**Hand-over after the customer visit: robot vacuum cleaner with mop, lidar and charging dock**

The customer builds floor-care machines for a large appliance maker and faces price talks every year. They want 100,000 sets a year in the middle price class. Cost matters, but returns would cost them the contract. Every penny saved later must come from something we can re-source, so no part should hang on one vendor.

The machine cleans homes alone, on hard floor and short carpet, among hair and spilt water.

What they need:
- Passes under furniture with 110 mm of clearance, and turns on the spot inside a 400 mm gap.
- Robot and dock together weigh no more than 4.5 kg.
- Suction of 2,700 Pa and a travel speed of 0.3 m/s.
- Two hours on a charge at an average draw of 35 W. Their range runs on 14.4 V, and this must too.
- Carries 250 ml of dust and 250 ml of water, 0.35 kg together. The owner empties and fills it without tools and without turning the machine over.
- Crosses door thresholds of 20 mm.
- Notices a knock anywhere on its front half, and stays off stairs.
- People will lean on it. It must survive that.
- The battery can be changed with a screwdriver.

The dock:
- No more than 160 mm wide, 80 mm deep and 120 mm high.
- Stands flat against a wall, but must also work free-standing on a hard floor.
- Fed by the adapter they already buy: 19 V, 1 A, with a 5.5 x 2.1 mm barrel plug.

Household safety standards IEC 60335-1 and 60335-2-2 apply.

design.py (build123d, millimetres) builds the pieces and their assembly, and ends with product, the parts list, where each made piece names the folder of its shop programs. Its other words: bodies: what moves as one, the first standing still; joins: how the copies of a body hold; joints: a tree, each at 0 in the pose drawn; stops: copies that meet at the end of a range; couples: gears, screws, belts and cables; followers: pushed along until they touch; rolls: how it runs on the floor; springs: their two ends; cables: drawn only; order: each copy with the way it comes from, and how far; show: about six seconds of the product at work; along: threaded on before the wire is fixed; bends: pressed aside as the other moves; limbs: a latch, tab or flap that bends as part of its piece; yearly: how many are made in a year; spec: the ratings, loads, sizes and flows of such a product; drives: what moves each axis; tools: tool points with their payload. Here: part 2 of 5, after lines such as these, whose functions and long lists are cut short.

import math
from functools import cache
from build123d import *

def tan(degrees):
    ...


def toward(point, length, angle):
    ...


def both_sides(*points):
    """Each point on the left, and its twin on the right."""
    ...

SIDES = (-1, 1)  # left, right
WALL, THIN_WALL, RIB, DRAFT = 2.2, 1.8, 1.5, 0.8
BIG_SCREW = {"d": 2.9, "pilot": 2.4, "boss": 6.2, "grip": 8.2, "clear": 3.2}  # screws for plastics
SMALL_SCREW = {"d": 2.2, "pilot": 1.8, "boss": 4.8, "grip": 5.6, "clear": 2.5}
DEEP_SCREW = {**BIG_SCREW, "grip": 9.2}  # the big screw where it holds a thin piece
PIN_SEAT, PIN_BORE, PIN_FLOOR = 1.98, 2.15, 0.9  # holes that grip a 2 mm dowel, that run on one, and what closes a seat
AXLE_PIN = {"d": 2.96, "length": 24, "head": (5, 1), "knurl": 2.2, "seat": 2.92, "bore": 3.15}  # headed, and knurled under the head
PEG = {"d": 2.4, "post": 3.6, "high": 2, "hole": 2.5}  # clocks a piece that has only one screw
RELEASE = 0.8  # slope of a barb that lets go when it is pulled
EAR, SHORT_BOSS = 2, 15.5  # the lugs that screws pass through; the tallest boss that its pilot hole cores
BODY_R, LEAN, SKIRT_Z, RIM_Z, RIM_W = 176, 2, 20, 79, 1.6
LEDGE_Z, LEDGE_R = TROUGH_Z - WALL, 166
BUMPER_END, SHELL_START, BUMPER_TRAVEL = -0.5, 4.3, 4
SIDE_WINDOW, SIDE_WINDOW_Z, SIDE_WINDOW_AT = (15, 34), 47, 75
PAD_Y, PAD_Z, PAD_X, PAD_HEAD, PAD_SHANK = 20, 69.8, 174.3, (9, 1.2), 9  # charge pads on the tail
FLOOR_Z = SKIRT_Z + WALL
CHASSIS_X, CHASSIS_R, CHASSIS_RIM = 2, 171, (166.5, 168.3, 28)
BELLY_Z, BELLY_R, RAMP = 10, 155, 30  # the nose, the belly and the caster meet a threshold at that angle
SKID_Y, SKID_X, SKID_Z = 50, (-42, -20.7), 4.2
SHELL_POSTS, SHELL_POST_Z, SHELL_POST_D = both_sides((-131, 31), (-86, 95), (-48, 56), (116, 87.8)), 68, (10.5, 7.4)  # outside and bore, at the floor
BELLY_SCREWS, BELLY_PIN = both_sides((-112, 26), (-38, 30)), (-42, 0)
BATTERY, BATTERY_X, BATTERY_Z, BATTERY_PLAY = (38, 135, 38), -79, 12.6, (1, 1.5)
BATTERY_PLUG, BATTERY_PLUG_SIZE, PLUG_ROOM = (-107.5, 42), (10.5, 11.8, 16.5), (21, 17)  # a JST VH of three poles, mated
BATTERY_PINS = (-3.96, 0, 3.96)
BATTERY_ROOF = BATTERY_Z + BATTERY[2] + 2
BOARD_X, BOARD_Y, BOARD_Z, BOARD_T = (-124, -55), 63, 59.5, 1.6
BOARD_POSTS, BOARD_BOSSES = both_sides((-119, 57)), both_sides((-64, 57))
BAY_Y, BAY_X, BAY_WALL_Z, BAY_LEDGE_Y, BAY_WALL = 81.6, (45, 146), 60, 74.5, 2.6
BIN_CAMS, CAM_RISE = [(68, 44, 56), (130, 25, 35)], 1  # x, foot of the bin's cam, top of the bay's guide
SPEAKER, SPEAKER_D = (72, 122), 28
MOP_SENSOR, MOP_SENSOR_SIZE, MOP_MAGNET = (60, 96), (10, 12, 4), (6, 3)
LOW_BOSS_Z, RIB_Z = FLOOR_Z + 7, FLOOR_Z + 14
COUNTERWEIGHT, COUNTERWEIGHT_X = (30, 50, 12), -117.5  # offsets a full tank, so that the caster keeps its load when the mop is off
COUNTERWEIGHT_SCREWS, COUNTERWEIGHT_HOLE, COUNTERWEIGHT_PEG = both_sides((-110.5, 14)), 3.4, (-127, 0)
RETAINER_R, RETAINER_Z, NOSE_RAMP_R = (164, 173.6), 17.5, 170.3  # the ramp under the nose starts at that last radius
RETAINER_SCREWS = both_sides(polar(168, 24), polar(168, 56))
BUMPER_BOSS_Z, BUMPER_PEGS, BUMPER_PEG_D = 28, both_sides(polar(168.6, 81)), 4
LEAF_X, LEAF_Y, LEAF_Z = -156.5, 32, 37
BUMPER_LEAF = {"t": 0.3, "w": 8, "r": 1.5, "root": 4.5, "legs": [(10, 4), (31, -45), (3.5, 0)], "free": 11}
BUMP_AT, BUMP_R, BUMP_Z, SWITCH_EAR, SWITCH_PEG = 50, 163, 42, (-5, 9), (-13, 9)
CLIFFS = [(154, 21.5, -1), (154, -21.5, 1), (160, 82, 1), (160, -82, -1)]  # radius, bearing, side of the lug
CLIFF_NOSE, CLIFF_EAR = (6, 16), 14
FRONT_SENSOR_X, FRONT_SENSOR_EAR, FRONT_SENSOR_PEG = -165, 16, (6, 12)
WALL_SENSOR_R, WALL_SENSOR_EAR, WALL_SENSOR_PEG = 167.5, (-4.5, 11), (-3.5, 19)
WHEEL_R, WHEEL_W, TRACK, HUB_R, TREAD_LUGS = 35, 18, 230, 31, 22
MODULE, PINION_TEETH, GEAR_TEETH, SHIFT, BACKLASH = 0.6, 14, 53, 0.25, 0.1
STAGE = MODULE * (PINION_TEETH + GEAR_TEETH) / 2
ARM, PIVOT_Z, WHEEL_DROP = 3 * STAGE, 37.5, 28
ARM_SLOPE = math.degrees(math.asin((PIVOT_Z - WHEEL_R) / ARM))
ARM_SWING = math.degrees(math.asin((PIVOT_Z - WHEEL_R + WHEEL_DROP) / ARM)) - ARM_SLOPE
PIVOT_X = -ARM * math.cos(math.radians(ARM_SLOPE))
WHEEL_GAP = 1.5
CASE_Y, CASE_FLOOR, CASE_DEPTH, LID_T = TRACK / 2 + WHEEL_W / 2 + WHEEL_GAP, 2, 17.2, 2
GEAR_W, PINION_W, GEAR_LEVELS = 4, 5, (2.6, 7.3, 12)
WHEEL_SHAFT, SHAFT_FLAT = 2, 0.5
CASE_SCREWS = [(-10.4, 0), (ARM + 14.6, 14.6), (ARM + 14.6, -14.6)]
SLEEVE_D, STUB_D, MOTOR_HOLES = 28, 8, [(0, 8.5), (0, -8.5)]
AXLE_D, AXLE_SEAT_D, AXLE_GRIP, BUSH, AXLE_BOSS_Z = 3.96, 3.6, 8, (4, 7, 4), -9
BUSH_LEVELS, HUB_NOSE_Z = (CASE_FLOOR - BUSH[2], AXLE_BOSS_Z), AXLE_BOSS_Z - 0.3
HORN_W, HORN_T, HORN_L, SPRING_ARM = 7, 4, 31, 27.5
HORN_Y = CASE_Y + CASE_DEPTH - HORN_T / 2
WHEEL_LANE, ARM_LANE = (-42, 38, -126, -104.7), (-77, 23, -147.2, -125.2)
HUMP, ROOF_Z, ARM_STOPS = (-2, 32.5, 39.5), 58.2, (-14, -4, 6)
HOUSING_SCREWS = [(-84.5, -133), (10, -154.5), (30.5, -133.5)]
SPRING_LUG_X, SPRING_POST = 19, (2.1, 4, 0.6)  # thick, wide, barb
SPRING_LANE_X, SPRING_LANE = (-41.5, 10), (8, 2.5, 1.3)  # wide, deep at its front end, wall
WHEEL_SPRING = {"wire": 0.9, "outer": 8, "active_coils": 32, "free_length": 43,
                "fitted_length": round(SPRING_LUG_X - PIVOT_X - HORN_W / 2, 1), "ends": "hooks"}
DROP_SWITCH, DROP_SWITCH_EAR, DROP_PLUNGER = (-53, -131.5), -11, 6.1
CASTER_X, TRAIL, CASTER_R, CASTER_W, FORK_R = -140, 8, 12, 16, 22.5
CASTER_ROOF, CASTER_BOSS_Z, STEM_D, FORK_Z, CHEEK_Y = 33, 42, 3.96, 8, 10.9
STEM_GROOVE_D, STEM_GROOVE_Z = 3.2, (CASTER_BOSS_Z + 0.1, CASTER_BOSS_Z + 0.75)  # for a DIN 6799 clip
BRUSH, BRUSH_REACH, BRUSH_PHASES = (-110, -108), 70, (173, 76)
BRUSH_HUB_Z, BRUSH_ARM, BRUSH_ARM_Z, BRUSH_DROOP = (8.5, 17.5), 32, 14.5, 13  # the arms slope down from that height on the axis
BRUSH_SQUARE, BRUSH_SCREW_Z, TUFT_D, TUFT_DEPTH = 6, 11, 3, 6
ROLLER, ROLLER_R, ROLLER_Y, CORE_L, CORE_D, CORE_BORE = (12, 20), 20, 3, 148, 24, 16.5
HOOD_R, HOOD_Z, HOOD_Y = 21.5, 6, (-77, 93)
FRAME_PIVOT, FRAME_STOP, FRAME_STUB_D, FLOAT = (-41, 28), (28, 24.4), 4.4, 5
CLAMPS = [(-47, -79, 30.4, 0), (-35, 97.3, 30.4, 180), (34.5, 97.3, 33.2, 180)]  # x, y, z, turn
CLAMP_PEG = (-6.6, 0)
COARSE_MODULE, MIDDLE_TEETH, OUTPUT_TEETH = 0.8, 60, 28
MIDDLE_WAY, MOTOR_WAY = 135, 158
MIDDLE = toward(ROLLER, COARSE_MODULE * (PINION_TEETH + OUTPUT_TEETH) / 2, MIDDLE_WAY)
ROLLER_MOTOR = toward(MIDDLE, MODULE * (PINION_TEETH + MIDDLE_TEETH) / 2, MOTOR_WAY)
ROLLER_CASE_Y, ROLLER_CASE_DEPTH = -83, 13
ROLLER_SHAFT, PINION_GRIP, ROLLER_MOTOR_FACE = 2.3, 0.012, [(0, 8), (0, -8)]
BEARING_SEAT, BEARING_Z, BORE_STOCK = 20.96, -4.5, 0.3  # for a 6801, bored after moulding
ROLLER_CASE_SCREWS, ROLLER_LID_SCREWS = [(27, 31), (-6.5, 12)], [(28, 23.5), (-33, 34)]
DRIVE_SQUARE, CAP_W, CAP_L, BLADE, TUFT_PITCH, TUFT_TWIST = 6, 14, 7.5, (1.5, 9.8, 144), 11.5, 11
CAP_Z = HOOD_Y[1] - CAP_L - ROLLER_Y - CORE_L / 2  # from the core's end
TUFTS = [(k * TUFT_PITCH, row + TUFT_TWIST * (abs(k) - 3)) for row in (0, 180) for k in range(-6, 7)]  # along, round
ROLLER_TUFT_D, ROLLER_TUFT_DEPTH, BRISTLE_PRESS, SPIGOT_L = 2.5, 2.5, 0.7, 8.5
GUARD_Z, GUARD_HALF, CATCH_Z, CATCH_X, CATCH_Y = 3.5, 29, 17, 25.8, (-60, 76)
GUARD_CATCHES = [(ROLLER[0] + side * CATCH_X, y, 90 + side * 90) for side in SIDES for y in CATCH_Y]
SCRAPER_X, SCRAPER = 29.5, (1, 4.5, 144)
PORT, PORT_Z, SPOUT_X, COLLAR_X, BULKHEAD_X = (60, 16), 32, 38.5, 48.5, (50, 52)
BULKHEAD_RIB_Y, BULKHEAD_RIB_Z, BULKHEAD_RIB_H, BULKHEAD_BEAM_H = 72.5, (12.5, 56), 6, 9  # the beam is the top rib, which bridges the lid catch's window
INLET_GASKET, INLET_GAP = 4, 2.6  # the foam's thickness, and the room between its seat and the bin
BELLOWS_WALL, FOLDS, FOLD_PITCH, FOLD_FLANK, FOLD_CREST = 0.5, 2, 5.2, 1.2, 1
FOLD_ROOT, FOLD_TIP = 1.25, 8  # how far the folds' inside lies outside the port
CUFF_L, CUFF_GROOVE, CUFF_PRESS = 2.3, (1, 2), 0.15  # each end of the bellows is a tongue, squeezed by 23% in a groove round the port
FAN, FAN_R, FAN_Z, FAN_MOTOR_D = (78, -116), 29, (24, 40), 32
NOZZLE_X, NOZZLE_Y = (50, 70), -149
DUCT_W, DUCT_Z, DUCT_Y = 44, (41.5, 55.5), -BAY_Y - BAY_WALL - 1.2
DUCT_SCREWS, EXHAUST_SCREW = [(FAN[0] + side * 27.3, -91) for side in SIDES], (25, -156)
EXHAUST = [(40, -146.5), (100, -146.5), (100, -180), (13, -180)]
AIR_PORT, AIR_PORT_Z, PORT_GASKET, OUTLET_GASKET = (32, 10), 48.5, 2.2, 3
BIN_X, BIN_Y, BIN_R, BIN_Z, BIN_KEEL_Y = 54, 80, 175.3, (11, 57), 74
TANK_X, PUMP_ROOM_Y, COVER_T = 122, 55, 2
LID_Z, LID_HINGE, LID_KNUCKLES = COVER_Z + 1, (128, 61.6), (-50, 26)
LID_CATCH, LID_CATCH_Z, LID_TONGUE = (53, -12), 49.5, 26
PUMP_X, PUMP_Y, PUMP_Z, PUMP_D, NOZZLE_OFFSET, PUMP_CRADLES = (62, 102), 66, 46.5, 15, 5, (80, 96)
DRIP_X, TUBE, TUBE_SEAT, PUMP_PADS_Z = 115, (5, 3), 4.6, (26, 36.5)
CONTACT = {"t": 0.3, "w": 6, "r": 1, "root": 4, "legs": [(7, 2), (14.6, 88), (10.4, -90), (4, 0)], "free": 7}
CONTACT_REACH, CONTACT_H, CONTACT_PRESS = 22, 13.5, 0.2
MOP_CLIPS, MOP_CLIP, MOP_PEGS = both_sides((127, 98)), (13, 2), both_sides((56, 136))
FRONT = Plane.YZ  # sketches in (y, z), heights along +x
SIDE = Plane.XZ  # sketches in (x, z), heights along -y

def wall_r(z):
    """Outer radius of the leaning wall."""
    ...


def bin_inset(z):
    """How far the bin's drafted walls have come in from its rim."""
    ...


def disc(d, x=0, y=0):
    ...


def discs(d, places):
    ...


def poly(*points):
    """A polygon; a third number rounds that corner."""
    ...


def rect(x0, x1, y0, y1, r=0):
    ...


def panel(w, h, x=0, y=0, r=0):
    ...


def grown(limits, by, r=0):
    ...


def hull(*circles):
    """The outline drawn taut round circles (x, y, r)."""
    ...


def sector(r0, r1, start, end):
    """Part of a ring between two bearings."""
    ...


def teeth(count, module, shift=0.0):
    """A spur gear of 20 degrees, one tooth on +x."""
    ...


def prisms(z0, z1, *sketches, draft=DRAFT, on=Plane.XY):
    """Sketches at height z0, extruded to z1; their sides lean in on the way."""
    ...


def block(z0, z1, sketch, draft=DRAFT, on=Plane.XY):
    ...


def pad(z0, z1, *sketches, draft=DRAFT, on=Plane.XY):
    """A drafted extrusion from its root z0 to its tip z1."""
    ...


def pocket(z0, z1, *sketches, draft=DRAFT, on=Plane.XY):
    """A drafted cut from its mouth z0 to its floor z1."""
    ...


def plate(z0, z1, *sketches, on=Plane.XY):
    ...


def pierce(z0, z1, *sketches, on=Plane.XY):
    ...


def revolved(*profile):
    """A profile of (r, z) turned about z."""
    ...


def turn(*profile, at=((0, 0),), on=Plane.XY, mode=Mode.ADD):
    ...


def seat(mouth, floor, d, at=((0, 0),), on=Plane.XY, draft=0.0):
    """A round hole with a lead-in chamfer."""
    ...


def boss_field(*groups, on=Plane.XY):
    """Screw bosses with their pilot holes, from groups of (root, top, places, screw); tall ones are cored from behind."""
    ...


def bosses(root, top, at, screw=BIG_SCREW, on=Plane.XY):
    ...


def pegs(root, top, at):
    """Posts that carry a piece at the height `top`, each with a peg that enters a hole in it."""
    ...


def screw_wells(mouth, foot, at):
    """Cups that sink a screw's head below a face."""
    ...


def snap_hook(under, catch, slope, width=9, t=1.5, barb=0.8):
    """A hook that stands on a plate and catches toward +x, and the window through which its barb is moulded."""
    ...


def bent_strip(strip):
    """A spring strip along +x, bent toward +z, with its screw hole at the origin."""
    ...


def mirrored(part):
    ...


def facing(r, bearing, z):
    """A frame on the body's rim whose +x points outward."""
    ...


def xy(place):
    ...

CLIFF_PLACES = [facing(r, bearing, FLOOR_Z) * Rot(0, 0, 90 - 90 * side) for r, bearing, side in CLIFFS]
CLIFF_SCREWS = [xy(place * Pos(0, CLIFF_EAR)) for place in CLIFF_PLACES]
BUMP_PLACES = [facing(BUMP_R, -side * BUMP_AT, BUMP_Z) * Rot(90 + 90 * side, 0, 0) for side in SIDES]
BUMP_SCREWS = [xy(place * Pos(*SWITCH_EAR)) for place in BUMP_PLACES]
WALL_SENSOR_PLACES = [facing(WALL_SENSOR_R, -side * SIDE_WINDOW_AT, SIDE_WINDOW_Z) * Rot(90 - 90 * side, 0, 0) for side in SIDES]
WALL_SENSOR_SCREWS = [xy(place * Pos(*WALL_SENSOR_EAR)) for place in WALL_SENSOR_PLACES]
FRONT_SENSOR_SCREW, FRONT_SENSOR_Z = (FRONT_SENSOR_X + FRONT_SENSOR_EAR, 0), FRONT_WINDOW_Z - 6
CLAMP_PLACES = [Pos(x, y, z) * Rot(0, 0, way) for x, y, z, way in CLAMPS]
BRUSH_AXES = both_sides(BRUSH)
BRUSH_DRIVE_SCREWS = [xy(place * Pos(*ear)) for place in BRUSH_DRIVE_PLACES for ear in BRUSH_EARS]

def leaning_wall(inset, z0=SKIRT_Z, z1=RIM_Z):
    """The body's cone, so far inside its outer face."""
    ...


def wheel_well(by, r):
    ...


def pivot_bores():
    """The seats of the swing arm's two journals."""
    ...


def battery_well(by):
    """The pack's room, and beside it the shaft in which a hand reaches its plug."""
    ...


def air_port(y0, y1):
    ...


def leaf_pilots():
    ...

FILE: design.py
@cache
def make_chassis():
    rim_in, rim_out, rim_z = CHASSIS_RIM
    well = wheel_well(0, 1)
    well_wall = block(FLOOR_Z, PIVOT_Z, wheel_well(WALL, 3) - well) - pivot_bores()
    roller_bay = rect(-18, 42.5, -101, 93.7, 2) + rect(-47, 0, -101, -82.3) + rect(-47, 0, 89, 93.7) + rect(3, 21, 90, 100.5, 2)
    caster, pivot_x = [(CASTER_X, 0)], FRAME_PIVOT[0]
    with BuildPart() as chassis:
        plate(SKIRT_Z, FLOOR_Z, disc(2 * CHASSIS_R, CHASSIS_X))
        pierce(SKIRT_Z, FLOOR_Z, well, well.mirror(Plane.XZ), roller_bay + rect(30, 200, -BAY_LEDGE_Y, BAY_LEDGE_Y) + rect(BAY_X[1] + 1, 200, -BAY_Y - 8, BAY_Y + 8))
        pierce(SKIRT_Z, FLOOR_Z, *[hull((x + BUMPER_TRAVEL, y, 3.6), (x - 17, y, 3.6)) for x, y in RETAINER_SCREWS])
        plate(SKIRT_Z, FLOOR_Z, Pos(BUMPER_TRAVEL + 0.1, 0) * sector(165, wall_r(FLOOR_Z) - WALL, -20, 20))  # takes a knock on the bumper
        arcs = [(-20, 20), (76, 90), (-90, -76), (127, 146), (-146, -92)]
        pad(FLOOR_Z, rim_z, *[Pos(CHASSIS_X, 0) * sector(rim_in, rim_out, *arc) for arc in arcs], draft=1)
        # Wheel wells, with the lower halves of the arms' bearings
        add([well_wall, well_wall.mirror(Plane.XZ)])
        # Battery well and caster well, open downward
        pad(FLOOR_Z, BATTERY_ROOF + 2, battery_well(2))
        pad(FLOOR_Z, BATTERY_ROOF + 2, hull((*BOARD_POSTS[1], 1.8), (BOARD_POSTS[1][0] + 3, BOARD_POSTS[1][1] - 7, 1.8)))  # web to the board's post
        pocket(SKIRT_Z, BATTERY_ROOF, battery_well(0))
        pierce(BATTERY_ROOF, BATTERY_ROOF + 2, panel(BATTERY_PLUG_SIZE[0] + 4, BATTERY_PLUG_SIZE[1] + 2, *BATTERY_PLUG, 1))
        pad(FLOOR_Z, CASTER_ROOF + WALL, disc(2 * FORK_R + 6.4, CASTER_X), draft=1)
        pocket(SKIRT_Z, CASTER_ROOF, disc(2 * FORK_R + 2.2, CASTER_X), draft=1)
        pad(CASTER_ROOF + WALL, CASTER_BOSS_Z, disc(8.4, CASTER_X), draft=1)
        seat(CASTER_ROOF, CASTER_BOSS_Z, STEM_D + 0.2, caster)
        # Bin bay: side walls with flared mouths, guides for the bin's cams, the air port and the bulkhead's grooves
        run = [(BAY_X[0], BAY_Y), (BAY_X[1] - 10, BAY_Y), (BAY_X[1], BAY_Y + 2)]
        pad(FLOOR_Z, BAY_WALL_Z, *[poly(*[(x, side * y) for x, y in run + [(x, y + BAY_WALL) for x, y in run[::-1]]]) for side in SIDES])
        for x, _, top in BIN_CAMS:
            pad(FLOOR_Z, top, rect(x - 1.1, x + 1.1, BIN_Y - bin_inset(FLOOR_Z) + CAM_RISE + 0.05, BAY_Y + 1.5))
        add(air_port(-BAY_Y + 1, -200), mode=Mode.SUBTRACT)
        grooves = [(BULKHEAD_X[0] - 0.1 - RIB, BULKHEAD_X[0] - 0.1), (BULKHEAD_X[1] + 0.1, BULKHEAD_X[1] + 0.1 + RIB)]
        pad(FLOOR_Z, FLOOR_Z + 12, *[rect(*groove, side * (BAY_Y - 4), side * (BAY_Y + 1)) for groove in grooves for side in SIDES])
        # Fan well, and the seats of the speaker and the mop's sensor
        pad(SKIRT_Z, BELLY_Z, disc(FAN_MOTOR_D + 10, *FAN), draft=1)
        pocket(FLOOR_Z, BELLY_Z + 2, disc(FAN_MOTOR_D + 6, *FAN), draft=1)
        pierce(BELLY_Z, BELLY_Z + 2, *discs(4, [toward(FAN, 9, 60 * k) for k in range(6)]))
        pad(FLOOR_Z, FLOOR_Z + 3, disc(SPEAKER_D + 3.4, *SPEAKER) - disc(SPEAKER_D + 0.2, *SPEAKER), draft=2)
        pierce(SKIRT_Z, FLOOR_Z, *discs(3, [SPEAKER] + [toward(SPEAKER, 7, 60 * k) for k in range(6)]))
        pad(FLOOR_Z, FLOOR_Z + 2, panel(*[v + 3.2 for v in MOP_SENSOR_SIZE[:2]], *MOP_SENSOR, 1.5) - panel(*[v + 0.2 for v in MOP_SENSOR_SIZE[:2]], *MOP_SENSOR), draft=2)
        # Saddles of the roller frame; posts of the bumper's springs, with two ledges that key each and a rib for its screw
        pad(FLOOR_Z, CLAMPS[0][2], rect(pivot_x - 4.5, pivot_x + 4.5, -81.8, -78.8), rect(pivot_x - 4.5, pivot_x + 4.5, 94, 97))
        pad(FLOOR_Z, LEAF_Z + 5, *[rect(LEAF_X - 0.2, LEAF_X + 2.4, side * (LEAF_Y - 4.5), side * (LEAF_Y + 4.5)) for side in SIDES])
        pad(FLOOR_Z, LEAF_Z - BUMPER_LEAF["w"] / 2 - 0.1, *[panel(3, RIB, LEAF_X, side * (LEAF_Y + k * 3.6)) for side in SIDES for k in SIDES])
        pad(FLOOR_Z, LEAF_Z + 3, *[rect(LEAF_X + 1.5, LEAF_X + 8.5, side * (LEAF_Y - 2.3), side * (LEAF_Y + 2.3)) for side in SIDES])
        add(leaf_pilots(), mode=Mode.SUBTRACT)
        # Stiffening ribs
        ribs = [rect(-58, -20, y - RIB / 2, y + RIB / 2) for y in (-14, 14)] + [rect(-113, -100, y - RIB / 2, y + RIB / 2) for y in (-14, 14)]
        ribs += [rect(x - RIB / 2, x + RIB / 2, BAY_Y + 1, y) for x, y in ((48, 155), (96, 130))]
        ribs += [rect(x - RIB / 2, x + RIB / 2, side * y0, side * y1) for x, y0, y1 in ((-86, 70, 92), (-76, 70, 124)) for side in SIDES]
        pad(FLOOR_Z, RIB_Z, *ribs)
        posts = [(PIVOT_Z, both_sides(*HOUSING_SCREWS)), (DUCT_Z[0], DUCT_SCREWS), (RIB_Z, COUNTERWEIGHT_SCREWS),
                 (LOW_BOSS_Z, CLIFF_SCREWS + BRUSH_DRIVE_SCREWS), (BUMP_Z - EAR / 2, BUMP_SCREWS), (SIDE_WINDOW_Z - EAR / 2, WALL_SENSOR_SCREWS)]
        deep_posts = [(BOARD_Z, BOARD_POSTS), *[(z, [(x, y)]) for x, y, z, _ in CLAMPS]]
        boss_field(*[(FLOOR_Z, top, at, BIG_SCREW) for top, at in posts], *[(FLOOR_Z, top, at, DEEP_SCREW) for top, at in deep_posts],
                   (BATTERY_ROOF + 2, BOARD_Z, BOARD_BOSSES, SMALL_SCREW), (CASTER_ROOF + WALL, FRONT_SENSOR_Z, [FRONT_SENSOR_SCREW], BIG_SCREW))
        add(saddle_slots(), mode=Mode.SUBTRACT)
        # Pegs that clock the switches, the sensors, the counterweight and the clamps
        pegs(FLOOR_Z, BUMP_Z - EAR / 2, [xy(place * Pos(*SWITCH_PEG)) for place in BUMP_PLACES])
        pegs(FLOOR_Z, SIDE_WINDOW_Z - EAR / 2, [xy(place * Pos(*WALL_SENSOR_PEG)) for place in WALL_SENSOR_PLACES])
        pegs(CASTER_ROOF + WALL, FRONT_SENSOR_Z, [xy(Pos(FRONT_SENSOR_X, 0) * Pos(*FRONT_SENSOR_PEG))])
        pegs(CASTER_ROOF + WALL, RIB_Z, [COUNTERWEIGHT_PEG])
        for place in CLAMP_PLACES:
            pegs(FLOOR_Z, place.position.Z, [xy(place * Pos(*CLAMP_PEG))])
        # Towers for the shell's screws, each with a cup that locates the shell's boss
        pad(FLOOR_Z, SHELL_POST_Z + 1.2, *discs(SHELL_POST_D[0], SHELL_POSTS))
        pocket(SKIRT_Z, SHELL_POST_Z - EAR, *discs(SHELL_POST_D[1], SHELL_POSTS))
        seat(SHELL_POST_Z + 1.2, SHELL_POST_Z, BIG_SCREW["boss"] + 0.25, SHELL_POSTS)
        pierce(SHELL_POST_Z - EAR, SHELL_POST_Z, *discs(BIG_SCREW["clear"], SHELL_POSTS))
        pad(FLOOR_Z, SKIRT_Z + 10, *discs(BIG_SCREW["boss"] + 0.2, BELLY_SCREWS), draft=1)
        seat(SKIRT_Z, SKIRT_Z + BIG_SCREW["grip"], BIG_SCREW["pilot"], BELLY_SCREWS, draft=0.7)
        pad(SKIRT_Z, FLOOR_Z - 10, disc(BIG_SCREW["boss"] + 0.2, *EXHAUST_SCREW), draft=1)
        seat(FLOOR_Z, FLOOR_Z - BIG_SCREW["grip"], BIG_SCREW["pilot"], [EXHAUST_SCREW], draft=0.7)
        pad(SKIRT_Z, BELLY_Z, disc(10, *BELLY_PIN), draft=3)
        pocket(FLOOR_Z, BELLY_Z + 2.5, disc(5.2, *BELLY_PIN), draft=3)
        plate(SKIRT_Z, RETAINER_Z, *discs(BUMPER_PEG_D, BUMPER_PEGS))
        # Openings for the cliff sensors, the side brushes and the mop's clips and pegs
        noses = [Pos(0, 0, -FLOOR_Z) * place * panel(CLIFF_NOSE[0] + 0.3, CLIFF_NOSE[1] + 0.3, r=1) for place in CLIFF_PLACES]
        clips = [panel(MOP_CLIP[0] + 1, MOP_CLIP[1] + 1.4, x, y - math.copysign(MOP_CLIP[1] / 2 + 0.6, y)) for x, y in MOP_CLIPS]
        pierce(SKIRT_Z, FLOOR_Z, *noses, *clips, *discs(14.3, BRUSH_AXES), *discs(4.3, MOP_PEGS))
    return chassis.part


def saddle_slots():
    x, z = FRAME_PIVOT
    slot = hull((x, z + 0.05, FRAME_STUB_D / 2 + 0.12), (x, z + 10, FRAME_STUB_D / 2 + 0.4))
    return [block(75, 83, slot, 0, SIDE), block(-101, -93, slot, 0, SIDE)]


def belly_outline(inset):
    outline = disc(2 * (BELLY_R - inset)) & rect(-200, -20 - inset, inset - 76, 76 - inset, 6 - inset)
    return outline - discs(2 * (BRUSH_ARM + 1 + inset), BRUSH_AXES) - disc(2 * (FORK_R + 1.5 + inset), CASTER_X)


def belly_ramp(inset):
    """The cone that lifts the nose over a threshold."""
    low, high = BELLY_Z - 1, SKIRT_Z + 1
    return revolved((0, low), *[(BELLY_R - (SKIRT_Z - 1 - z) / tan(RAMP) - inset / math.sin(math.radians(RAMP)), z) for z in (low, high)], (0, high))


@cache
def make_bottom_cover():
    notches = [facing(r, bearing, 0) * rect(-CLIFF_NOSE[0] / 2 - 1, 10, -CLIFF_NOSE[1] / 2 - 1, CLIFF_NOSE[1] / 2 + 1, 2) for r, bearing, _ in CLIFFS[:2]]
    front, back = SKID_X
    skid = block(-100, 100, poly((front, BELLY_Z), (front, BELLY_Z + 1), (back, BELLY_Z + 1), (back, SKID_Z), (back - 2.5, SKID_Z)), 0, SIDE)
    with BuildPart() as cover:
        add(block(SKIRT_Z, BELLY_Z, belly_outline(0), 3) & belly_ramp(0))
        add(block(SKIRT_Z, BELLY_Z + WALL, belly_outline(2), 3) & belly_ramp(WALL), mode=Mode.SUBTRACT)
        add([skid & block(BELLY_Z + 1, SKID_Z, rect(front - 1, back, side * SKID_Y - 0.9, side * SKID_Y + 0.9)) for side in SIDES])  # lead a threshold under the roller's guard
        pad(BELLY_Z + WALL, BATTERY_Z, *[panel(BATTERY[0] - 4, RIB, BATTERY_X, y) for y in (-50, 0, 50)], draft=0)
        screw_wells(BELLY_Z, SKIRT_Z, BELLY_SCREWS)
        pocket(BELLY_Z, SKIRT_Z, *notches)
        pierce(BELLY_Z, BELLY_Z + WALL, disc(9.5, *BELLY_PIN))
    return cover.part


@cache
def make_main_board():
    with BuildPart() as board:
        plate(0, BOARD_T, rect(*BOARD_X, -BOARD_Y, BOARD_Y, 2))
        pierce(0, BOARD_T, *discs(3.2, BOARD_POSTS), *discs(2.7, BOARD_BOSSES), *discs(1.7, [(BATTERY_PLUG[0], BATTERY_PLUG[1] + y) for y in BATTERY_PINS]))
    return board.part


@cache
def make_battery_pad():
    with BuildPart() as foam:
        plate(0, 3, panel(30, 110, r=3))
    return foam.part


@cache
def make_counterweight():
    with BuildPart() as bar:
        plate(0, COUNTERWEIGHT[2], panel(*COUNTERWEIGHT[:2], COUNTERWEIGHT_X))
        pierce(0, COUNTERWEIGHT[2], *discs(COUNTERWEIGHT_HOLE, COUNTERWEIGHT_SCREWS), disc(PEG["hole"], *COUNTERWEIGHT_PEG))
    return bar.part


@cache
def make_bumper_spring():
    return bent_strip(BUMPER_LEAF)


@cache
def make_spring_contact():
    return bent_strip(CONTACT)


@cache
def make_pivot_clamp():
    with BuildPart() as clamp:
        plate(0, 1, rect(CLAMP_PEG[0] - 2.9, 9.5, -3.5, 3.5, 1.5))
        pierce(0, 1, disc(BIG_SCREW["clear"]), disc(PEG["hole"], *CLAMP_PEG))
    return clamp.part


# ---------------------------------------------------------------- drive wheels
# The arm's pieces have the swing axis for z, pointing outward, and the axle on +x.
def case_outline(inset):
    big = MODULE * GEAR_TEETH / 2 + 3.2 - inset
    return hull((0, 0, 14.5 - inset), (STAGE, 0, big), (ARM, 0, big), *[(x, y, 4.2 - inset) for x, y in CASE_SCREWS[1:]])


@cache
def make_left_gear_case():
    axle, pins = [(ARM, 0)], [(STAGE, 0), (2 * STAGE, 0)]
    horn = Rot(0, 0, ARM_SLOPE) * hull((0, 10, HORN_W / 2), (0, HORN_L - HORN_W / 2, HORN_W / 2))
    with BuildPart() as case:
        pad(CASE_DEPTH, 0, case_outline(0))
        pad(CASE_DEPTH, CASE_DEPTH - HORN_T, horn)
        pocket(CASE_DEPTH, CASE_FLOOR, case_outline(THIN_WALL))
        pierce(CASE_DEPTH - HORN_T, CASE_DEPTH, disc(2.5, *toward((0, 0), SPRING_ARM, 90 + ARM_SLOPE)))  # the spring's eye
        pad(0, -6, disc(SLEEVE_D) - disc(24.7))  # the inner journal, round the motor
        pad(0, -5, disc(19.6, ARM) - disc(16.4, ARM))  # dust collar
        pad(0, AXLE_BOSS_Z, disc(BUSH[1] + 4, ARM))
        seat(CASE_FLOOR, CASE_FLOOR - BUSH[2], BUSH[1] - 0.08, axle)
        seat(AXLE_BOSS_Z, AXLE_BOSS_Z + BUSH[2], BUSH[1] - 0.08, axle)
        for (x, y), level in zip(pins, GEAR_LEVELS):
            pad(CASE_FLOOR, level - 0.25, disc(5, x, y))
        bosses(CASE_FLOOR, CASE_DEPTH, CASE_SCREWS, SMALL_SCREW)
        pierce(-10, 10, disc(5, ARM), disc(6.4), *discs(3.2, MOTOR_HOLES))
        pierce(CASE_DEPTH, PIN_FLOOR, *discs(PIN_SEAT, pins))
    return case.part


@cache
def make_right_gear_case():
    return mirrored(make_left_gear_case())


@cache
def make_gear_lid():
    pins, top, keeper = [(STAGE, 0), (2 * STAGE, 0)], CASE_DEPTH + LID_T, GEAR_LEVELS[0] + PINION_W + 0.2
    with BuildPart() as lid:
        plate(CASE_DEPTH, top, case_outline(0))
        for (x, y), level in zip(pins, GEAR_LEVELS):
            pad(CASE_DEPTH, level + GEAR_W + PINION_W + 0.3, disc(5, x, y))
        plate(top, top + 2.3, disc(STUB_D + 3))  # thrust collar
        turn((0, top), (STUB_D / 2, top), (STUB_D / 2, top + 5), (STUB_D / 2 - 0.4, top + 5.4), (0, top + 5.4))  # the outer journal
        pad(CASE_DEPTH, keeper, disc(7.8))  # keeps the pinion on its shaft
        pocket(keeper, top + 3.6, disc(5.2))
        plate(top, top + PIN_FLOOR, *discs(4.5, pins))
        pierce(0, top, *discs(PIN_SEAT, pins), *discs(SMALL_SCREW["clear"], CASE_SCREWS))
    return lid.part


@cache
def make_wheel_pinion():
    with BuildPart() as pinion:
        plate(0, PINION_W, teeth(PINION_TEETH, MODULE, SHIFT))
        pierce(0, PINION_W, disc(WHEEL_SHAFT - 0.05) - rect(WHEEL_SHAFT / 2 - SHAFT_FLAT, 2, -2, 2))  # on the motor's D shaft
    return pinion.part


@cache
def make_roller_pinion():
    with BuildPart() as pinion:
        plate(0, PINION_W, teeth(PINION_TEETH, MODULE, SHIFT))
        seat(0, PINION_W, ROLLER_SHAFT - PINION_GRIP)
    return pinion.part


@cache
def make_step_gear():
    with BuildPart() as gear:
        plate(0, GEAR_W, teeth(GEAR_TEETH, MODULE, -SHIFT))
        pocket(0, 2, disc(26.5) - disc(6), draft=3)
        plate(GEAR_W, GEAR_W + PINION_W, teeth(PINION_TEETH, MODULE, SHIFT))
        seat(0, GEAR_W + PINION_W, PIN_BORE)
    return gear.part


@cache
def make_axle_gear():
    heel = CASE_FLOOR + 0.2 - GEAR_LEVELS[2]
    with BuildPart() as gear:
        plate(0, GEAR_W, teeth(GEAR_TEETH, MODULE, -SHIFT))
        pocket(GEAR_W, 2, disc(26.5) - disc(7.6), draft=3)
        pad(0, heel, disc(7))
        seat(GEAR_W, GEAR_W - AXLE_GRIP, AXLE_D - 0.06)
        pocket(heel, GEAR_W - AXLE_GRIP, disc(AXLE_D + 0.3))
    return gear.part


def axle_profile():
    head, step, end = GEAR_LEVELS[2] + GEAR_W, HUB_NOSE_Z, -WHEEL_GAP - WHEEL_W + 2
    return [(0, end), (AXLE_SEAT_D / 2 - 0.3, end), (AXLE_SEAT_D / 2, end + 0.5), (AXLE_SEAT_D / 2, step), (AXLE_D / 2, step + 0.4),
            (AXLE_D / 2, head), (3.2, head), (3.2, head + 0.8), (3, head + 1), (0, head + 1)]


@cache
def make_wheel_axle():
    with BuildPart() as axle:
        turn(*axle_profile())
    return axle.part


def hub_cone():
    return block(-WHEEL_GAP, -WHEEL_GAP - WHEEL_W, disc(2 * HUB_R))


@cache
def make_wheel_hub():
    mouth, face = -WHEEL_GAP, -WHEEL_GAP - WHEEL_W
    web, nose = face + 2, HUB_NOSE_Z
    with BuildPart() as hub:
        add(hub_cone())
        pocket(mouth, web, disc(2 * HUB_R - 4))
        pad(web, mouth, disc(24.6) - disc(21))  # runs round the dust collar
        pad(web, nose, disc(7.8))
        pad(web, mouth - 5, *[Rot(0, 0, 60 * k) * rect(11.5, HUB_R - 1.5, -RIB / 2, RIB / 2) for k in range(6)])
        seat(nose, web - 0.3, AXLE_SEAT_D - 0.04)
    return hub.part


@cache
def make_tyre():
    middle, step = -WHEEL_GAP - WHEEL_W / 2, 360 / TREAD_LUGS
    tread = disc(2 * WHEEL_R - 3.6) + [sector(HUB_R, WHEEL_R, k * step - 0.3 * step, k * step + 0.3 * step) for k in range(TREAD_LUGS)]
    with BuildPart() as tyre:
        pad(middle, middle + WHEEL_W / 2, tread, draft=1.5)
        pad(middle, middle - WHEEL_W / 2, Rot(0, 0, step / 2) * tread, draft=1.5)
        add(hub_cone(), mode=Mode.SUBTRACT)
    return tyre.part


def housing_body(inset):
    """The wheel housing's outside, or its inside one wall further in."""
    x, z, r = HUMP
    hump = block(PIVOT_Z, 80, grown(WHEEL_LANE, WALL - inset, 3 - inset)) & block(90, 140, disc(2 * (r + THIN_WALL - inset), x, z), 0, SIDE)
    return hump + block(PIVOT_Z, ROOF_Z + THIN_WALL - inset, grown(ARM_LANE, WALL - inset, 3 - inset))


def spring_post():
    """The barbed post round which the spring's loop lies, and the window through which its barb is moulded."""
    t, wide, barb = SPRING_POST
    return [Pos(SPRING_LUG_X + 0.2 + t, -HORN_Y) * solid for solid in snap_hook(ROOF_Z, PIVOT_Z + SPRING_ARM + 1, 0.5, wide, t, barb)]


def spring_lane(by):
    """The dip in the roof into which the coil sinks as the wheel drops, grown by `by`."""
    (front, back), (wide, deep, _), top = SPRING_LANE_X, SPRING_LANE, ROOF_Z + THIN_WALL
    section = poly((front - by, top), (front - by, top - deep - by), (back + by * (back - front) / deep, top))
    return block(HORN_Y - wide / 2 - by, HORN_Y + wide / 2 + by, section & rect(front - by, back, 0, top), 0, SIDE)


@cache
def make_left_wheel_housing():
    top, switch_x, shoulder = ROOF_Z + THIN_WALL, DROP_SWITCH[0], PIVOT_Z + SPRING_ARM - 0.5
    post, window = spring_post()
    swung = (ROOF_Z - PIVOT_Z) * tan(ARM_SWING) + HORN_W / 2 / math.cos(math.radians(ARM_SWING))
    roots = [(ARM_LANE[0], -133), (10, ARM_LANE[2]), (ARM_LANE[1], -133.5)]
    with BuildPart() as housing:
        plate(PIVOT_Z, PIVOT_Z + EAR, *[hull((*screw, 3.8), (*root, 3.8)) for screw, root in zip(HOUSING_SCREWS, roots)])
        add(housing_body(0))
        add([housing_body(THIN_WALL), *pivot_bores()], mode=Mode.SUBTRACT)
        # The arm stops upward on three ribs over its axle, and downward at the end of the horn's slot
        ribs = prisms(ROOF_Z, WHEEL_R + 16, *[rect(x - 1, x + 1, ARM_LANE[2] - 1, -CASE_Y - 0.5) for x in ARM_STOPS])
        case = [ARMS[0] * block(CASE_DEPTH, end, case_outline(-0.02), draft) for end, draft in ((0, DRAFT), (CASE_DEPTH + 5, 0))]
        add([rib - case for rib in ribs])
        pierce(ROOF_Z, top, rect(PIVOT_X - HORN_W / 2 - 0.6, PIVOT_X + swung + THIN_WALL * tan(ARM_SWING) + 0.03, -HORN_Y - 2.8, -HORN_Y + 2.8))
        add(spring_lane(SPRING_LANE[2]))
        add(spring_lane(0), mode=Mode.SUBTRACT)
        pad(top, shoulder, rect(SPRING_LUG_X - 0.1, SPRING_LUG_X + 2.6, -HORN_Y - 4.5, -HORN_Y + 4.5))
        pad(top, shoulder, *[rect(SPRING_LUG_X + 1, ARM_LANE[1] + 1.7, side * 3.1 - HORN_Y, side * 4.5 - HORN_Y) for side in SIDES])  # gussets
        add(post)
        add(window, mode=Mode.SUBTRACT)
        bosses(top, top + 6, [(switch_x + DROP_SWITCH_EAR, DROP_SWITCH[1])], SMALL_SCREW)
        pierce(ROOF_Z, top, disc(4, *DROP_SWITCH))
        pierce(PIVOT_Z, PIVOT_Z + EAR, *discs(BIG_SCREW["clear"], HOUSING_SCREWS))
    return housing.part


@cache
def make_right_wheel_housing():
    return mirrored(make_left_wheel_housing())


def coil(spring):
    with BuildPart() as tube:
        plate(0, spring["fitted_length"], disc(spring["outer"]) - disc(spring["outer"] - 2 * spring["wire"]))
    return tube.part


@cache
def make_wheel_spring():
    return coil(WHEEL_SPRING)


# ---------------------------------------------------------------- caster
def caster_axle_hole():
    """The pin's seat in the cheeks, and the ways through the drum for its head and for a punch."""
    ways = [block(side * CHEEK_Y, side * 30, disc(AXLE_PIN["head"][0] + 0.4, -TRAIL, CASTER_R), 0, SIDE) for side in SIDES]
    return block(-30, 30, disc(AXLE_PIN["seat"], -TRAIL, CASTER_R), 0, SIDE) + ways


@cache
def make_caster_fork():
    top, low, cheek = CASTER_ROOF - 2, FORK_Z, CASTER_W / 2 + 0.7
    with BuildPart() as fork:
        turn((FORK_R - 1.6, low), (FORK_R - 0.5, low), (FORK_R, CASTER_R), (FORK_R - 0.4, top, 2), (4.5, top), (4.5, CASTER_ROOF), (0, CASTER_ROOF),
             (0, top - 5), (4, top - 5), (4.1, top - 2), (FORK_R - 2, top - 2, 1))
        pad(top - 2, low, *[rect(-30, 30, side * (cheek - 0.3), side * (CHEEK_Y + 0.35)) & disc(2 * FORK_R - 2) for side in SIDES])
        pierce(-30, 30, poly((2, low), (30, low), (30, low + 28 * tan(RAMP))), on=SIDE)  # the leading side rides up a threshold
        seat(top - 5, CASTER_ROOF, STEM_D - 0.06)
        add(caster_axle_hole(), mode=Mode.SUBTRACT)
    return fork.part


@cache
def make_caster_roller():
    half, r = CASTER_W / 2, CASTER_R
    with BuildPart() as roller:
        turn((1.6, -half), (r - 1.8, -half), (r - 0.4, -4), (r, -1), (r, 1), (r - 0.4, 4), (r - 1.8, half), (1.6, half))
        for side in SIDES:
            pocket(side * half, side * 1, disc(2 * r - 6.2) - disc(6.6), draft=1)
    return roller.part


def stem_profile():
    head, r, top = CASTER_ROOF - 7, STEM_D / 2, CASTER_BOSS_Z + 2.6
    return [(0, head - 1.2), (3.3, head - 1.2), (3.5, head - 1), (3.5, head), (r, head), (r, top - 0.4), (r - 0.3, top), (0, top)]


@cache
def make_caster_stem():
    with BuildPart() as stem:
        turn(*stem_profile())
        pierce(*STEM_GROOVE_Z, disc(6) - disc(STEM_GROOVE_D))
    return stem.part


# ---------------------------------------------------------------- side brushes
BRUSH_ARM_PLACE = Pos(0, 0, BRUSH_ARM_Z) * Rot(0, BRUSH_DROOP, 0)
BRUSH_TUFT_PLACES = [Rot(0, 0, 120 * k) * BRUSH_ARM_PLACE * FRONT.offset(BRUSH_ARM).location for k in range(3)]


def drilled(d, depth):
    """A blind hole below z = 0, with the point of its drill."""
    return revolved((0, -depth - d / 2 * tan(31)), (d / 2, -depth), (d / 2, 1), (0, 1))


def side_brush_blank():
    low, top = BRUSH_HUB_Z
    arm = FRONT * revolved((0, 10), (2.6, 10), (2.4, BRUSH_ARM), (0, BRUSH_ARM))
    with BuildPart() as brush:
        turn((0, low), (10.2, low), (11, BRUSH_ARM_Z - 11 * tan(BRUSH_DROOP)), (10.8, top), (0, top))
        with PolarLocations(0, 3):
            add(BRUSH_ARM_PLACE * arm)
        # Cored hub, square socket and the screw's recess
        pocket(top, BRUSH_SCREW_Z, disc(17.2) - disc(12.4), draft=1)
        pierce(top, BRUSH_SCREW_Z + 1.5, panel(BRUSH_SQUARE + 0.1, BRUSH_SQUARE + 0.1))
        pierce(low, BRUSH_SCREW_Z, disc(6.4))
        pierce(low, top, disc(3.2))
    return brush.part


@cache
def make_side_brush():
    with BuildPart() as brush:
        add(side_brush_blank())
        add([place * drilled(TUFT_D, TUFT_DEPTH) for place in BRUSH_TUFT_PLACES], mode=Mode.SUBTRACT)
    return brush.part


@cache
def make_brush_tuft():
    root = BRUSH_ARM_PLACE * FRONT.offset(BRUSH_ARM - TUFT_DEPTH).location
    rows = [(Plane(root * Pos(0, 0, along)), TUFT_D - 0.04, TUFT_D - 0.06) for along in (0, TUFT_DEPTH + 1)]
    rows += [(FRONT.shift_origin((0, 0, high / 2)).offset(x), wide, high) for x, wide, high in ((BRUSH_REACH - 12, 7, 3.6), (BRUSH_REACH, 8, 1.4))]
    with BuildPart() as tuft:
        for plane, wide, high in rows:
            with BuildSketch(plane):
                Ellipse(wide / 2, high / 2)
        loft(ruled=True)
    return tuft.part


# ---------------------------------------------------------------- main roller
def arch(r):
    """The hood's section round the roller, open to the floor."""
    x, z = ROLLER
    return hull((x, z, r), (x, z - 60, r + 3)) & rect(-50, 80, HOOD_Z, 80)


def port_outline(by):
    return panel(PORT[0] + 2 * by, PORT[1] + 2 * by, 0, PORT_Z, 4 + by)

def cuff_ring(by=0.0):
    return port_outline(CUFF_GROOVE[1] + by) - port_outline(CUFF_GROOVE[0] - by)


def hood_room():
    return block(-100, 100, arch(HOOD_R), 0, SIDE) & block(HOOD_Z, 50, rect(-50, 80, HOOD_Y[0] + THIN_WALL, HOOD_Y[1] - THIN_WALL))


FRAME_ARM = [(-14, HOOD_Z), (FRAME_PIVOT[0] - 5, FRAME_PIVOT[1] - 3), (FRAME_PIVOT[0] - 4, FRAME_PIVOT[1] + 4.5), (0, 38), (0, HOOD_Z)]


@cache
def make_roller_frame():
    (left, right), (x, z) = HOOD_Y, ROLLER
    with BuildPart() as frame:
        plate(-left, -right, arch(HOOD_R + 2), on=SIDE)
        add(block(-right, 5 - right, poly(*FRAME_ARM), 0, SIDE) & block(HOOD_Z, 50, rect(-60, 10, right - 2.8, 120)))
        pad(x + 2, SPOUT_X, port_outline(3.35), on=FRONT)
        pad(HOOD_Z, CATCH_Z, *[panel(2 * CATCH_X + 0.1, 10, x, y) for y in CATCH_Y])  # ledges for the guard's hooks
        add(hood_room(), mode=Mode.SUBTRACT)
        pocket(SPOUT_X, x + 2, port_outline(0), on=FRONT)
        pierce(SPOUT_X, SPOUT_X - CUFF_L - 0.2, cuff_ring(), on=FRONT)
        # The seat of the roller's cap: two cheeks and a rib between them
        pad(z + HOOD_R - 0.5, HOOD_Z, *[rect(x + side * (CAP_W / 2 - 0.3), x + side * (CAP_W / 2 + 2.1), right - CAP_L, right - 1) for side in SIDES], draft=0.7)
        pad(z + HOOD_R + 0.5, z, rect(x - 1, x + 1, right - CAP_L, right - 1), draft=0.7)
        pocket(HOOD_Z, z + CAP_W / 2 + 0.05, panel(CAP_W + 0.7, 2 * CAP_L + 2, x, right), draft=0.7)
        pocket(HOOD_Z, z + 6, panel(12, 6, x, left + 1))
        bosses(-left, -ROLLER_CASE_Y, ROLLER_CASE_SCREWS, SMALL_SCREW, SIDE)
        pad(-right, -right - 6, *discs(FRAME_STUB_D, [FRAME_PIVOT, FRAME_STOP]), on=SIDE)
    return frame.part


# The roller's gear case and its lid lie in (x, z) of the robot; their z points outward from the case's back.
def roller_case_outline(inset):
    circles = [(*ROLLER, 14.8), (*MIDDLE, 21.2), (*ROLLER_MOTOR, 14), (*FRAME_PIVOT, 5), (*ROLLER_LID_SCREWS[0], 3.6)]
    return hull(*[(x, y, r - inset) for x, y, r in circles + [(*screw, 5.4) for screw in ROLLER_CASE_SCREWS]])


ROLLER_MOTOR_HOLES = [toward(ROLLER_MOTOR, y, MOTOR_WAY + 90) for _, y in ROLLER_MOTOR_FACE]


def roller_case_blank():
    with BuildPart() as case:
        pad(ROLLER_CASE_DEPTH, 0, roller_case_outline(0))
        pocket(ROLLER_CASE_DEPTH, CASE_FLOOR, roller_case_outline(THIN_WALL))
        pad(0, -5.4, disc(25, *ROLLER))
        seat(CASE_FLOOR, BEARING_Z, BEARING_SEAT - BORE_STOCK, [ROLLER])
        pad(0, -5.5, disc(FRAME_STUB_D, *FRAME_PIVOT))
        plate(CASE_FLOOR, CASE_FLOOR + 0.3, disc(5, *MIDDLE))
        bosses(CASE_FLOOR, ROLLER_CASE_DEPTH, ROLLER_LID_SCREWS, SMALL_SCREW)
        pierce(-6, 3, disc(18.5, *ROLLER), disc(10.2, *ROLLER_MOTOR), *discs(2.8, ROLLER_MOTOR_HOLES),
               *discs(SMALL_SCREW["clear"], ROLLER_CASE_SCREWS))
        pierce(ROLLER_CASE_DEPTH, PIN_FLOOR, disc(PIN_SEAT, *MIDDLE))
    return case.part


@cache
def make_roller_gear_case():
    with BuildPart() as case:
        add(roller_case_blank())
        pierce(CASE_FLOOR, BEARING_Z, disc(BEARING_SEAT, *ROLLER))
    return case.part


@cache
def make_roller_gear_lid():
    top = ROLLER_CASE_DEPTH + LID_T
    with BuildPart() as lid:
        plate(ROLLER_CASE_DEPTH, top, roller_case_outline(0))
        plate(ROLLER_CASE_DEPTH, ROLLER_CASE_DEPTH - 1, disc(5, *MIDDLE))
        pad(ROLLER_CASE_DEPTH, 7.8, Pos(*ROLLER) * sector(8.3, 9.8, MIDDLE_WAY - 70, MIDDLE_WAY + 70))  # keeps the socket gear and its bearing in
        plate(top, top + PIN_FLOOR, disc(4.5, *MIDDLE))
        pierce(0, top, disc(PIN_SEAT, *MIDDLE), *discs(SMALL_SCREW["clear"], ROLLER_LID_SCREWS))
    return lid.part


@cache
def make_middle_gear():
    with BuildPart() as gear:
        plate(0, 5.7, Rot(0, 0, MIDDLE_WAY - 180) * teeth(PINION_TEETH, COARSE_MODULE, SHIFT))
        plate(5.7, 9.2, Rot(0, 0, MOTOR_WAY + 180 / MIDDLE_TEETH) * teeth(MIDDLE_TEETH, MODULE, -SHIFT))
        pocket(9.2, 7.5, disc(30.5) - disc(5.6), draft=3)
        seat(9.2, 0, PIN_BORE)
    return gear.part


@cache
def make_socket_gear():
    with BuildPart() as gear:
        plate(2.5, 7.5, Rot(0, 0, MIDDLE_WAY + 180 / OUTPUT_TEETH) * teeth(OUTPUT_TEETH, COARSE_MODULE, -SHIFT))
        turn((0, -5), (5.7, -5), (6.04, -4.6), (6.04, 0.5), (7, 0.5), (7, 2.5), (0, 2.5))
        pocket(-5, 2, panel(DRIVE_SQUARE + 0.4, DRIVE_SQUARE + 0.4))
        pocket(7.5, 4, disc(16), draft=3)
    return gear.part


# The roller's own pieces have its axis for z.
def tuft_place(along, around):
    return Pos(0, 0, along) * Rot(0, 0, around) * Pos(CORE_D / 2, 0) * Rot(0, 90, 0)


def roller_core_blank():
    half, r = CORE_L / 2, CORE_D / 2
    with BuildPart() as blank:
        plate(-half, half, disc(CORE_D))
        for side in SIDES:
            pocket(side * half, side * 1, disc(CORE_BORE), draft=0.6)
            pierce(side * (r - 2.3), side * r, panel(BLADE[0] + 0.1, BLADE[2] + 0.4), on=SIDE)
    return blank.part


@cache
def make_roller_core():
    with BuildPart() as core:
        add(roller_core_blank())
        add([tuft_place(*tuft) * drilled(ROLLER_TUFT_D, ROLLER_TUFT_DEPTH) for tuft in TUFTS], mode=Mode.SUBTRACT)
    return core.part


def roller_end():
    """Flange and spigot that both ends of the roller have; the flange keeps hair from the bearings."""
    turn((0, 0), (CORE_BORE / 2 + 0.03, 0), (CORE_BORE / 2 + 0.03 - 8 * tan(0.6), -8), (CORE_BORE / 2 - 0.5, -SPIGOT_L), (0, -SPIGOT_L))
    turn((0, 0), (13, 0), (13, 3), (11.6, 3), (11.5, 2), (0, 2))


@cache
def make_roller_drive_end():
    with BuildPart() as end:
        roller_end()
        pocket(-SPIGOT_L, 0, disc(CORE_BORE - 3.8), draft=1)
        pad(2, 11.5, panel(DRIVE_SQUARE, DRIVE_SQUARE, r=0.5))
        pocket(0, 9.8, disc(3), draft=1)
    return end.part


@cache
def make_roller_idle_end():
    with BuildPart() as end:
        roller_end()
        pocket(-SPIGOT_L, 0, disc(CORE_BORE - 3.8) - disc(6.6), draft=1)
        pad(2, CAP_Z - 0.3, disc(6.4))
        seat(-SPIGOT_L, CAP_Z, AXLE_PIN["seat"])
        pocket(CAP_Z, 3.5, disc(AXLE_PIN["bore"] + 0.1))
    return end.part


@cache
def make_roller_cap():
    with BuildPart() as cap:
        pad(0, CAP_L, panel(CAP_W, CAP_W, r=1))
        pocket(0, CAP_L - THIN_WALL, panel(CAP_W - 3.2, CAP_W - 3.2, r=0.5) - disc(6.4), draft=1)
        seat(0, CAP_L, AXLE_PIN["bore"])
    return cap.part


@cache
def make_roller_blade():
    t, high, long = BLADE
    with BuildPart() as blade:
        plate(0, t, rect(0, high, -long / 2, long / 2, 0.5))
    return blade.part


@cache
def make_roller_tuft():
    with BuildPart() as tuft:
        for z, wide, thick in ((0, ROLLER_TUFT_D, ROLLER_TUFT_D - 0.05), (ROLLER_R + BRISTLE_PRESS - CORE_D / 2, 11, 3.2)):
            with BuildSketch(Plane.XY.offset(z)):
                Ellipse(wide / 2, thick / 2)
        loft()
        plate(-ROLLER_TUFT_DEPTH, 0, disc(ROLLER_TUFT_D + 0.07))
    return tuft.part


def guard_hooks():
    hook, window = snap_hook(GUARD_Z, CATCH_Z - 0.05, RELEASE)
    places = [Pos(x, y) * Rot(0, 0, turn_) for x, y, turn_ in GUARD_CATCHES]
    return [place * hook for place in places], [place * window for place in places]


@cache
def make_roller_guard():
    (left, right), (x, z), (hooks, windows) = HOOD_Y, ROLLER, guard_hooks()
    with BuildPart() as guard:
        plate(GUARD_Z, HOOD_Z, rect(x - GUARD_HALF, x + GUARD_HALF, left, right + 2.5, 3))
        chamfer(guard.edges().group_by(Axis.Z)[0], 1.2)
        pierce(GUARD_Z, HOOD_Z, panel(31.4, CORE_L + 2, x, ROLLER_Y, 1))
        pierce(GUARD_Z, GUARD_Z + 1.4, panel(SCRAPER[0] + 0.1, SCRAPER[2] + 0.4, SCRAPER_X, ROLLER_Y))
        add(hooks)
        add(windows, mode=Mode.SUBTRACT)
        # Stools that close the frame's end slots and keep the roller's cap in
        pad(HOOD_Z, z - CAP_W / 2 - 0.1, panel(CAP_W - 0.4, 2, x, right - 0.6) + rect(x - 0.8, x + 0.8, right - CAP_L, right - 1))
        pad(HOOD_Z, z - 4, panel(CAP_W - 0.4, 2, x, right + 0.99))
        pad(HOOD_Z, z - 6, panel(11.4, 1.6, x, left + 0.9))
        # Lugs that locate it between the frame's ends
        pad(HOOD_Z, HOOD_Z + 4, *[panel(5, RIB, x + side * 16, y) for y in (left + THIN_WALL + 0.9, right - THIN_WALL - 0.9) for side in SIDES])
    return guard.part


@cache
def make_scraper():
    t, high, long = SCRAPER
    with BuildPart() as strip:
        plate(0, t, rect(0, high, -long / 2, long / 2, 0.5))
    return strip.part


def bellows_body(out, end=COLLAR_X + CUFF_L):
    """The room in the bellows, grown by `out`."""
    rows, shift = [(SPOUT_X - CUFF_L, FOLD_ROOT)], out * 0.85
    for k in range(FOLDS):
        x = SPOUT_X + 0.7 + k * FOLD_PITCH
        rows += [(x - shift, FOLD_ROOT), (x + FOLD_FLANK - shift, FOLD_TIP),
                 (x + FOLD_FLANK + FOLD_CREST + shift, FOLD_TIP), (x + 2 * FOLD_FLANK + FOLD_CREST + shift, FOLD_ROOT)]
    return loft([FRONT.offset(x) * port_outline(by + out) for x, by in rows + [(end, FOLD_ROOT)]], ruled=True, mode=Mode.PRIVATE).solid()


@cache
def make_bellows():
    """Two deep folds, 32 mm of soft wall in all, let the spout rise 7.5 mm without stretching it."""
    with BuildPart() as bellows:
        add(bellows_body(BELLOWS_WALL))
        add(bellows_body(0), mode=Mode.SUBTRACT)
        for root, way in ((SPOUT_X, -1), (COLLAR_X, 1)):
            plate(root, root + way * CUFF_L, cuff_ring(CUFF_PRESS), on=FRONT)
    return bellows.part


CONTACT_ROOTS = [(PUMP_Y - CONTACT_REACH, z) for z in PUMP_PADS_Z]
PUMP_PAD_PLACES = [Pos(BIN_X + bin_inset(z + 4), PUMP_Y, z) * Rot(0, -90, 0) for z in PUMP_PADS_Z]
CONTACT_BASE_X = PUMP_PAD_PLACES[0].position.X - PAD_HEAD[1] + CONTACT_PRESS - CONTACT_H
INLET_SEAT = Plane((BIN_X + bin_inset(0) - INLET_GAP, 0, 0), x_dir=(0, 1, 0), z_dir=(1, 0, tan(DRAFT)))  # leans with the bin's wall


@cache
def make_bulkhead():
    (front, back), (low, high) = BULKHEAD_X, BULKHEAD_RIB_Z
    uprights = sorted(side * y for side in SIDES for y in (BULKHEAD_RIB_Y, CONTACT_ROOTS[0][0]))
    outline = rect(-BAY_Y + 0.2, BAY_Y - 0.2, FLOOR_Z, 66, 1) + rect(-BIN_KEEL_Y, BIN_KEEL_Y, BIN_Z[0], 30, 2)
    with BuildPart() as bulkhead:
        plate(front, back, outline, on=FRONT)
        plate(front, COLLAR_X, port_outline(3), on=FRONT)
        pocket(COLLAR_X, back, port_outline(0), on=FRONT)
        pierce(COLLAR_X, COLLAR_X + CUFF_L + 0.2, cuff_ring(), on=FRONT)
        pocket(1, 0, port_outline(6), draft=5, on=INLET_SEAT)  # the gasket's seat
        # Ribs carry the push of the inlet gasket and of the pump's contacts to the bay's grooves
        bays = [rect(y0 + RIB / 2, y1 - RIB / 2, low + RIB / 2, high - RIB / 2) for y0, y1 in zip(uprights, uprights[1:])]
        pad(front, front - BULKHEAD_RIB_H, grown((-BULKHEAD_RIB_Y, BULKHEAD_RIB_Y, low, high), RIB / 2) - bays, on=FRONT)
        pad(front, front - BULKHEAD_BEAM_H, panel(2 * BULKHEAD_RIB_Y + RIB, RIB, 0, high), on=FRONT)
        bosses(front, CONTACT_BASE_X + CONTACT["t"], CONTACT_ROOTS, SMALL_SCREW, FRONT)
        pierce(front, back, *[panel(10, 8, PUMP_Y - 0.5, z, 1) for z in PUMP_PADS_Z], on=FRONT)
        pierce(front, back, rect(LID_CATCH[1] - LID_TONGUE / 2 - 2, LID_CATCH[1] + LID_TONGUE / 2 + 2, LID_CATCH_Z - 3.8, LID_Z + COVER_T + 1, 1), on=FRONT)  # room for the dust lid's catch
    return bulkhead.part


def gasket(t, outer, inner):
    with BuildPart() as foam:
        plate(0, t, outer - inner)
    return foam.part


@cache
def make_inlet_gasket():
    """Soft, slow-rebound polyurethane foam, 10 kPa at a quarter of its thickness."""
    return gasket(INLET_GASKET, port_outline(5), port_outline(0))


# ---------------------------------------------------------------- fan and ducts
@cache
def make_fan_mount():
    r = FAN_MOTOR_D / 2
    with BuildPart() as mount:
        turn((r - 0.1, BELLY_Z + 3), (r + 2.9, BELLY_Z + 3), (r + 3.1, FLOOR_Z), (r + 7, FLOOR_Z), (r + 7, FAN_Z[0]), (r - 0.1, FAN_Z[0]))
    return mount.part


@cache
def make_fan_gasket():
    return gasket(2.7, disc(39), disc(26))


@cache
def make_duct_gasket():
    return gasket(PORT_GASKET, panel(DUCT_W + 1, AIR_PORT[1] + 6.6, r=3), panel(*AIR_PORT, r=2))


def inlet_duct_body(inset):
    low, high = DUCT_Z
    run = block(-DUCT_Y, 150, panel(DUCT_W - 2 * inset, high - low - 2 * inset, FAN[0], (low + high) / 2, 3 - inset), on=SIDE)
    return run & block(low - 1, high + 1, hull((*FAN, DUCT_W / 2 + 0.5 - inset), (FAN[0], -60, DUCT_W / 2 + 6 - inset)), 0)


def inlet_duct_holes():
    return prisms(0, DUCT_Z[0] + 4, disc(29, *FAN), *discs(BIG_SCREW["clear"], DUCT_SCREWS), draft=0)


@cache
def make_inlet_duct():
    with BuildPart() as duct:
        pad(-DUCT_Y, 4.5 - DUCT_SCREWS[0][1], rect(DUCT_SCREWS[0][0] - 3.8, DUCT_SCREWS[1][0] + 3.8, DUCT_Z[0] - 0.1, DUCT_Z[0] + EAR + 0.1), on=SIDE)
        add(inlet_duct_body(0))
        add([inlet_duct_body(THIN_WALL), *inlet_duct_holes()], mode=Mode.SUBTRACT)
    return duct.part


def exhaust_body():
    return block(FLOOR_Z, LEDGE_Z - 0.6, poly(*EXHAUST)) & leaning_wall(WALL + 0.6)


@cache
def make_exhaust_duct():
    (x0, y0), (x1, _), (_, y1), (x2, _) = EXHAUST
    with BuildPart() as duct:
        plate(FLOOR_Z, FLOOR_Z + EAR, hull((*EXHAUST_SCREW, 3.6), (EXHAUST_SCREW[0] + 6, EXHAUST_SCREW[1] - 4.5, 3.6)))
        add(exhaust_body())
        pocket(FLOOR_Z, LEDGE_Z - 0.6 - THIN_WALL, poly((x0 + 0.9, y0 - THIN_WALL), (x1 - 22, y0 - THIN_WALL), (x1 - 22, y1), (x2 + 2.3, y1)))
        pocket(FLOOR_Z, FAN_Z[1] + 0.2, rect(NOZZLE_X[0] - 0.5, NOZZLE_X[1] + 0.5, y0 - 4, y0 + 2))
        pierce(FLOOR_Z, FLOOR_Z + EAR, disc(BIG_SCREW["clear"], *EXHAUST_SCREW))
        add(block(LEDGE_Z, FLOOR_Z, rect(x1 - 20.8, 120, y1, y0 + 2)), mode=Mode.SUBTRACT)
    return duct.part


# ---------------------------------------------------------------- bin and tank
def bin_outline(inset, half=BIN_Y):
    return disc(2 * (BIN_R - inset)) & rect(BIN_X + inset, 200, inset - half, half - inset, 4 - min(inset, 2))


def bin_body(inset):
    """The tub: its wide top rides on the chassis, its keel hangs between the ledges."""
    top = BIN_Z[1]
    return block(top, FLOOR_Z + inset, bin_outline(inset)) + block(top, BIN_Z[0] + inset, bin_outline(inset, BIN_KEEL_Y + 0.3))


def bin_ports():
    pads = discs(2.96, [(PUMP_Y, z) for z in PUMP_PADS_Z])
    return prisms(0, BIN_X + 3, port_outline(0), *pads, draft=0, on=FRONT) + [air_port(3 - BIN_Y, -200)]


def tube_gate():
    """The notch through which the suction tube is laid in; a tongue of the cover fills it."""
    z, top = PUMP_Z + NOZZLE_OFFSET, BIN_Z[1]
    return poly((PUMP_Y - 3.6, z), (PUMP_Y + 3.6, z), (PUMP_Y + 3.9, top), (PUMP_Y - 3.9, top))


def tube_seat():
    return disc(TUBE_SEAT, PUMP_Y, PUMP_Z + NOZZLE_OFFSET)
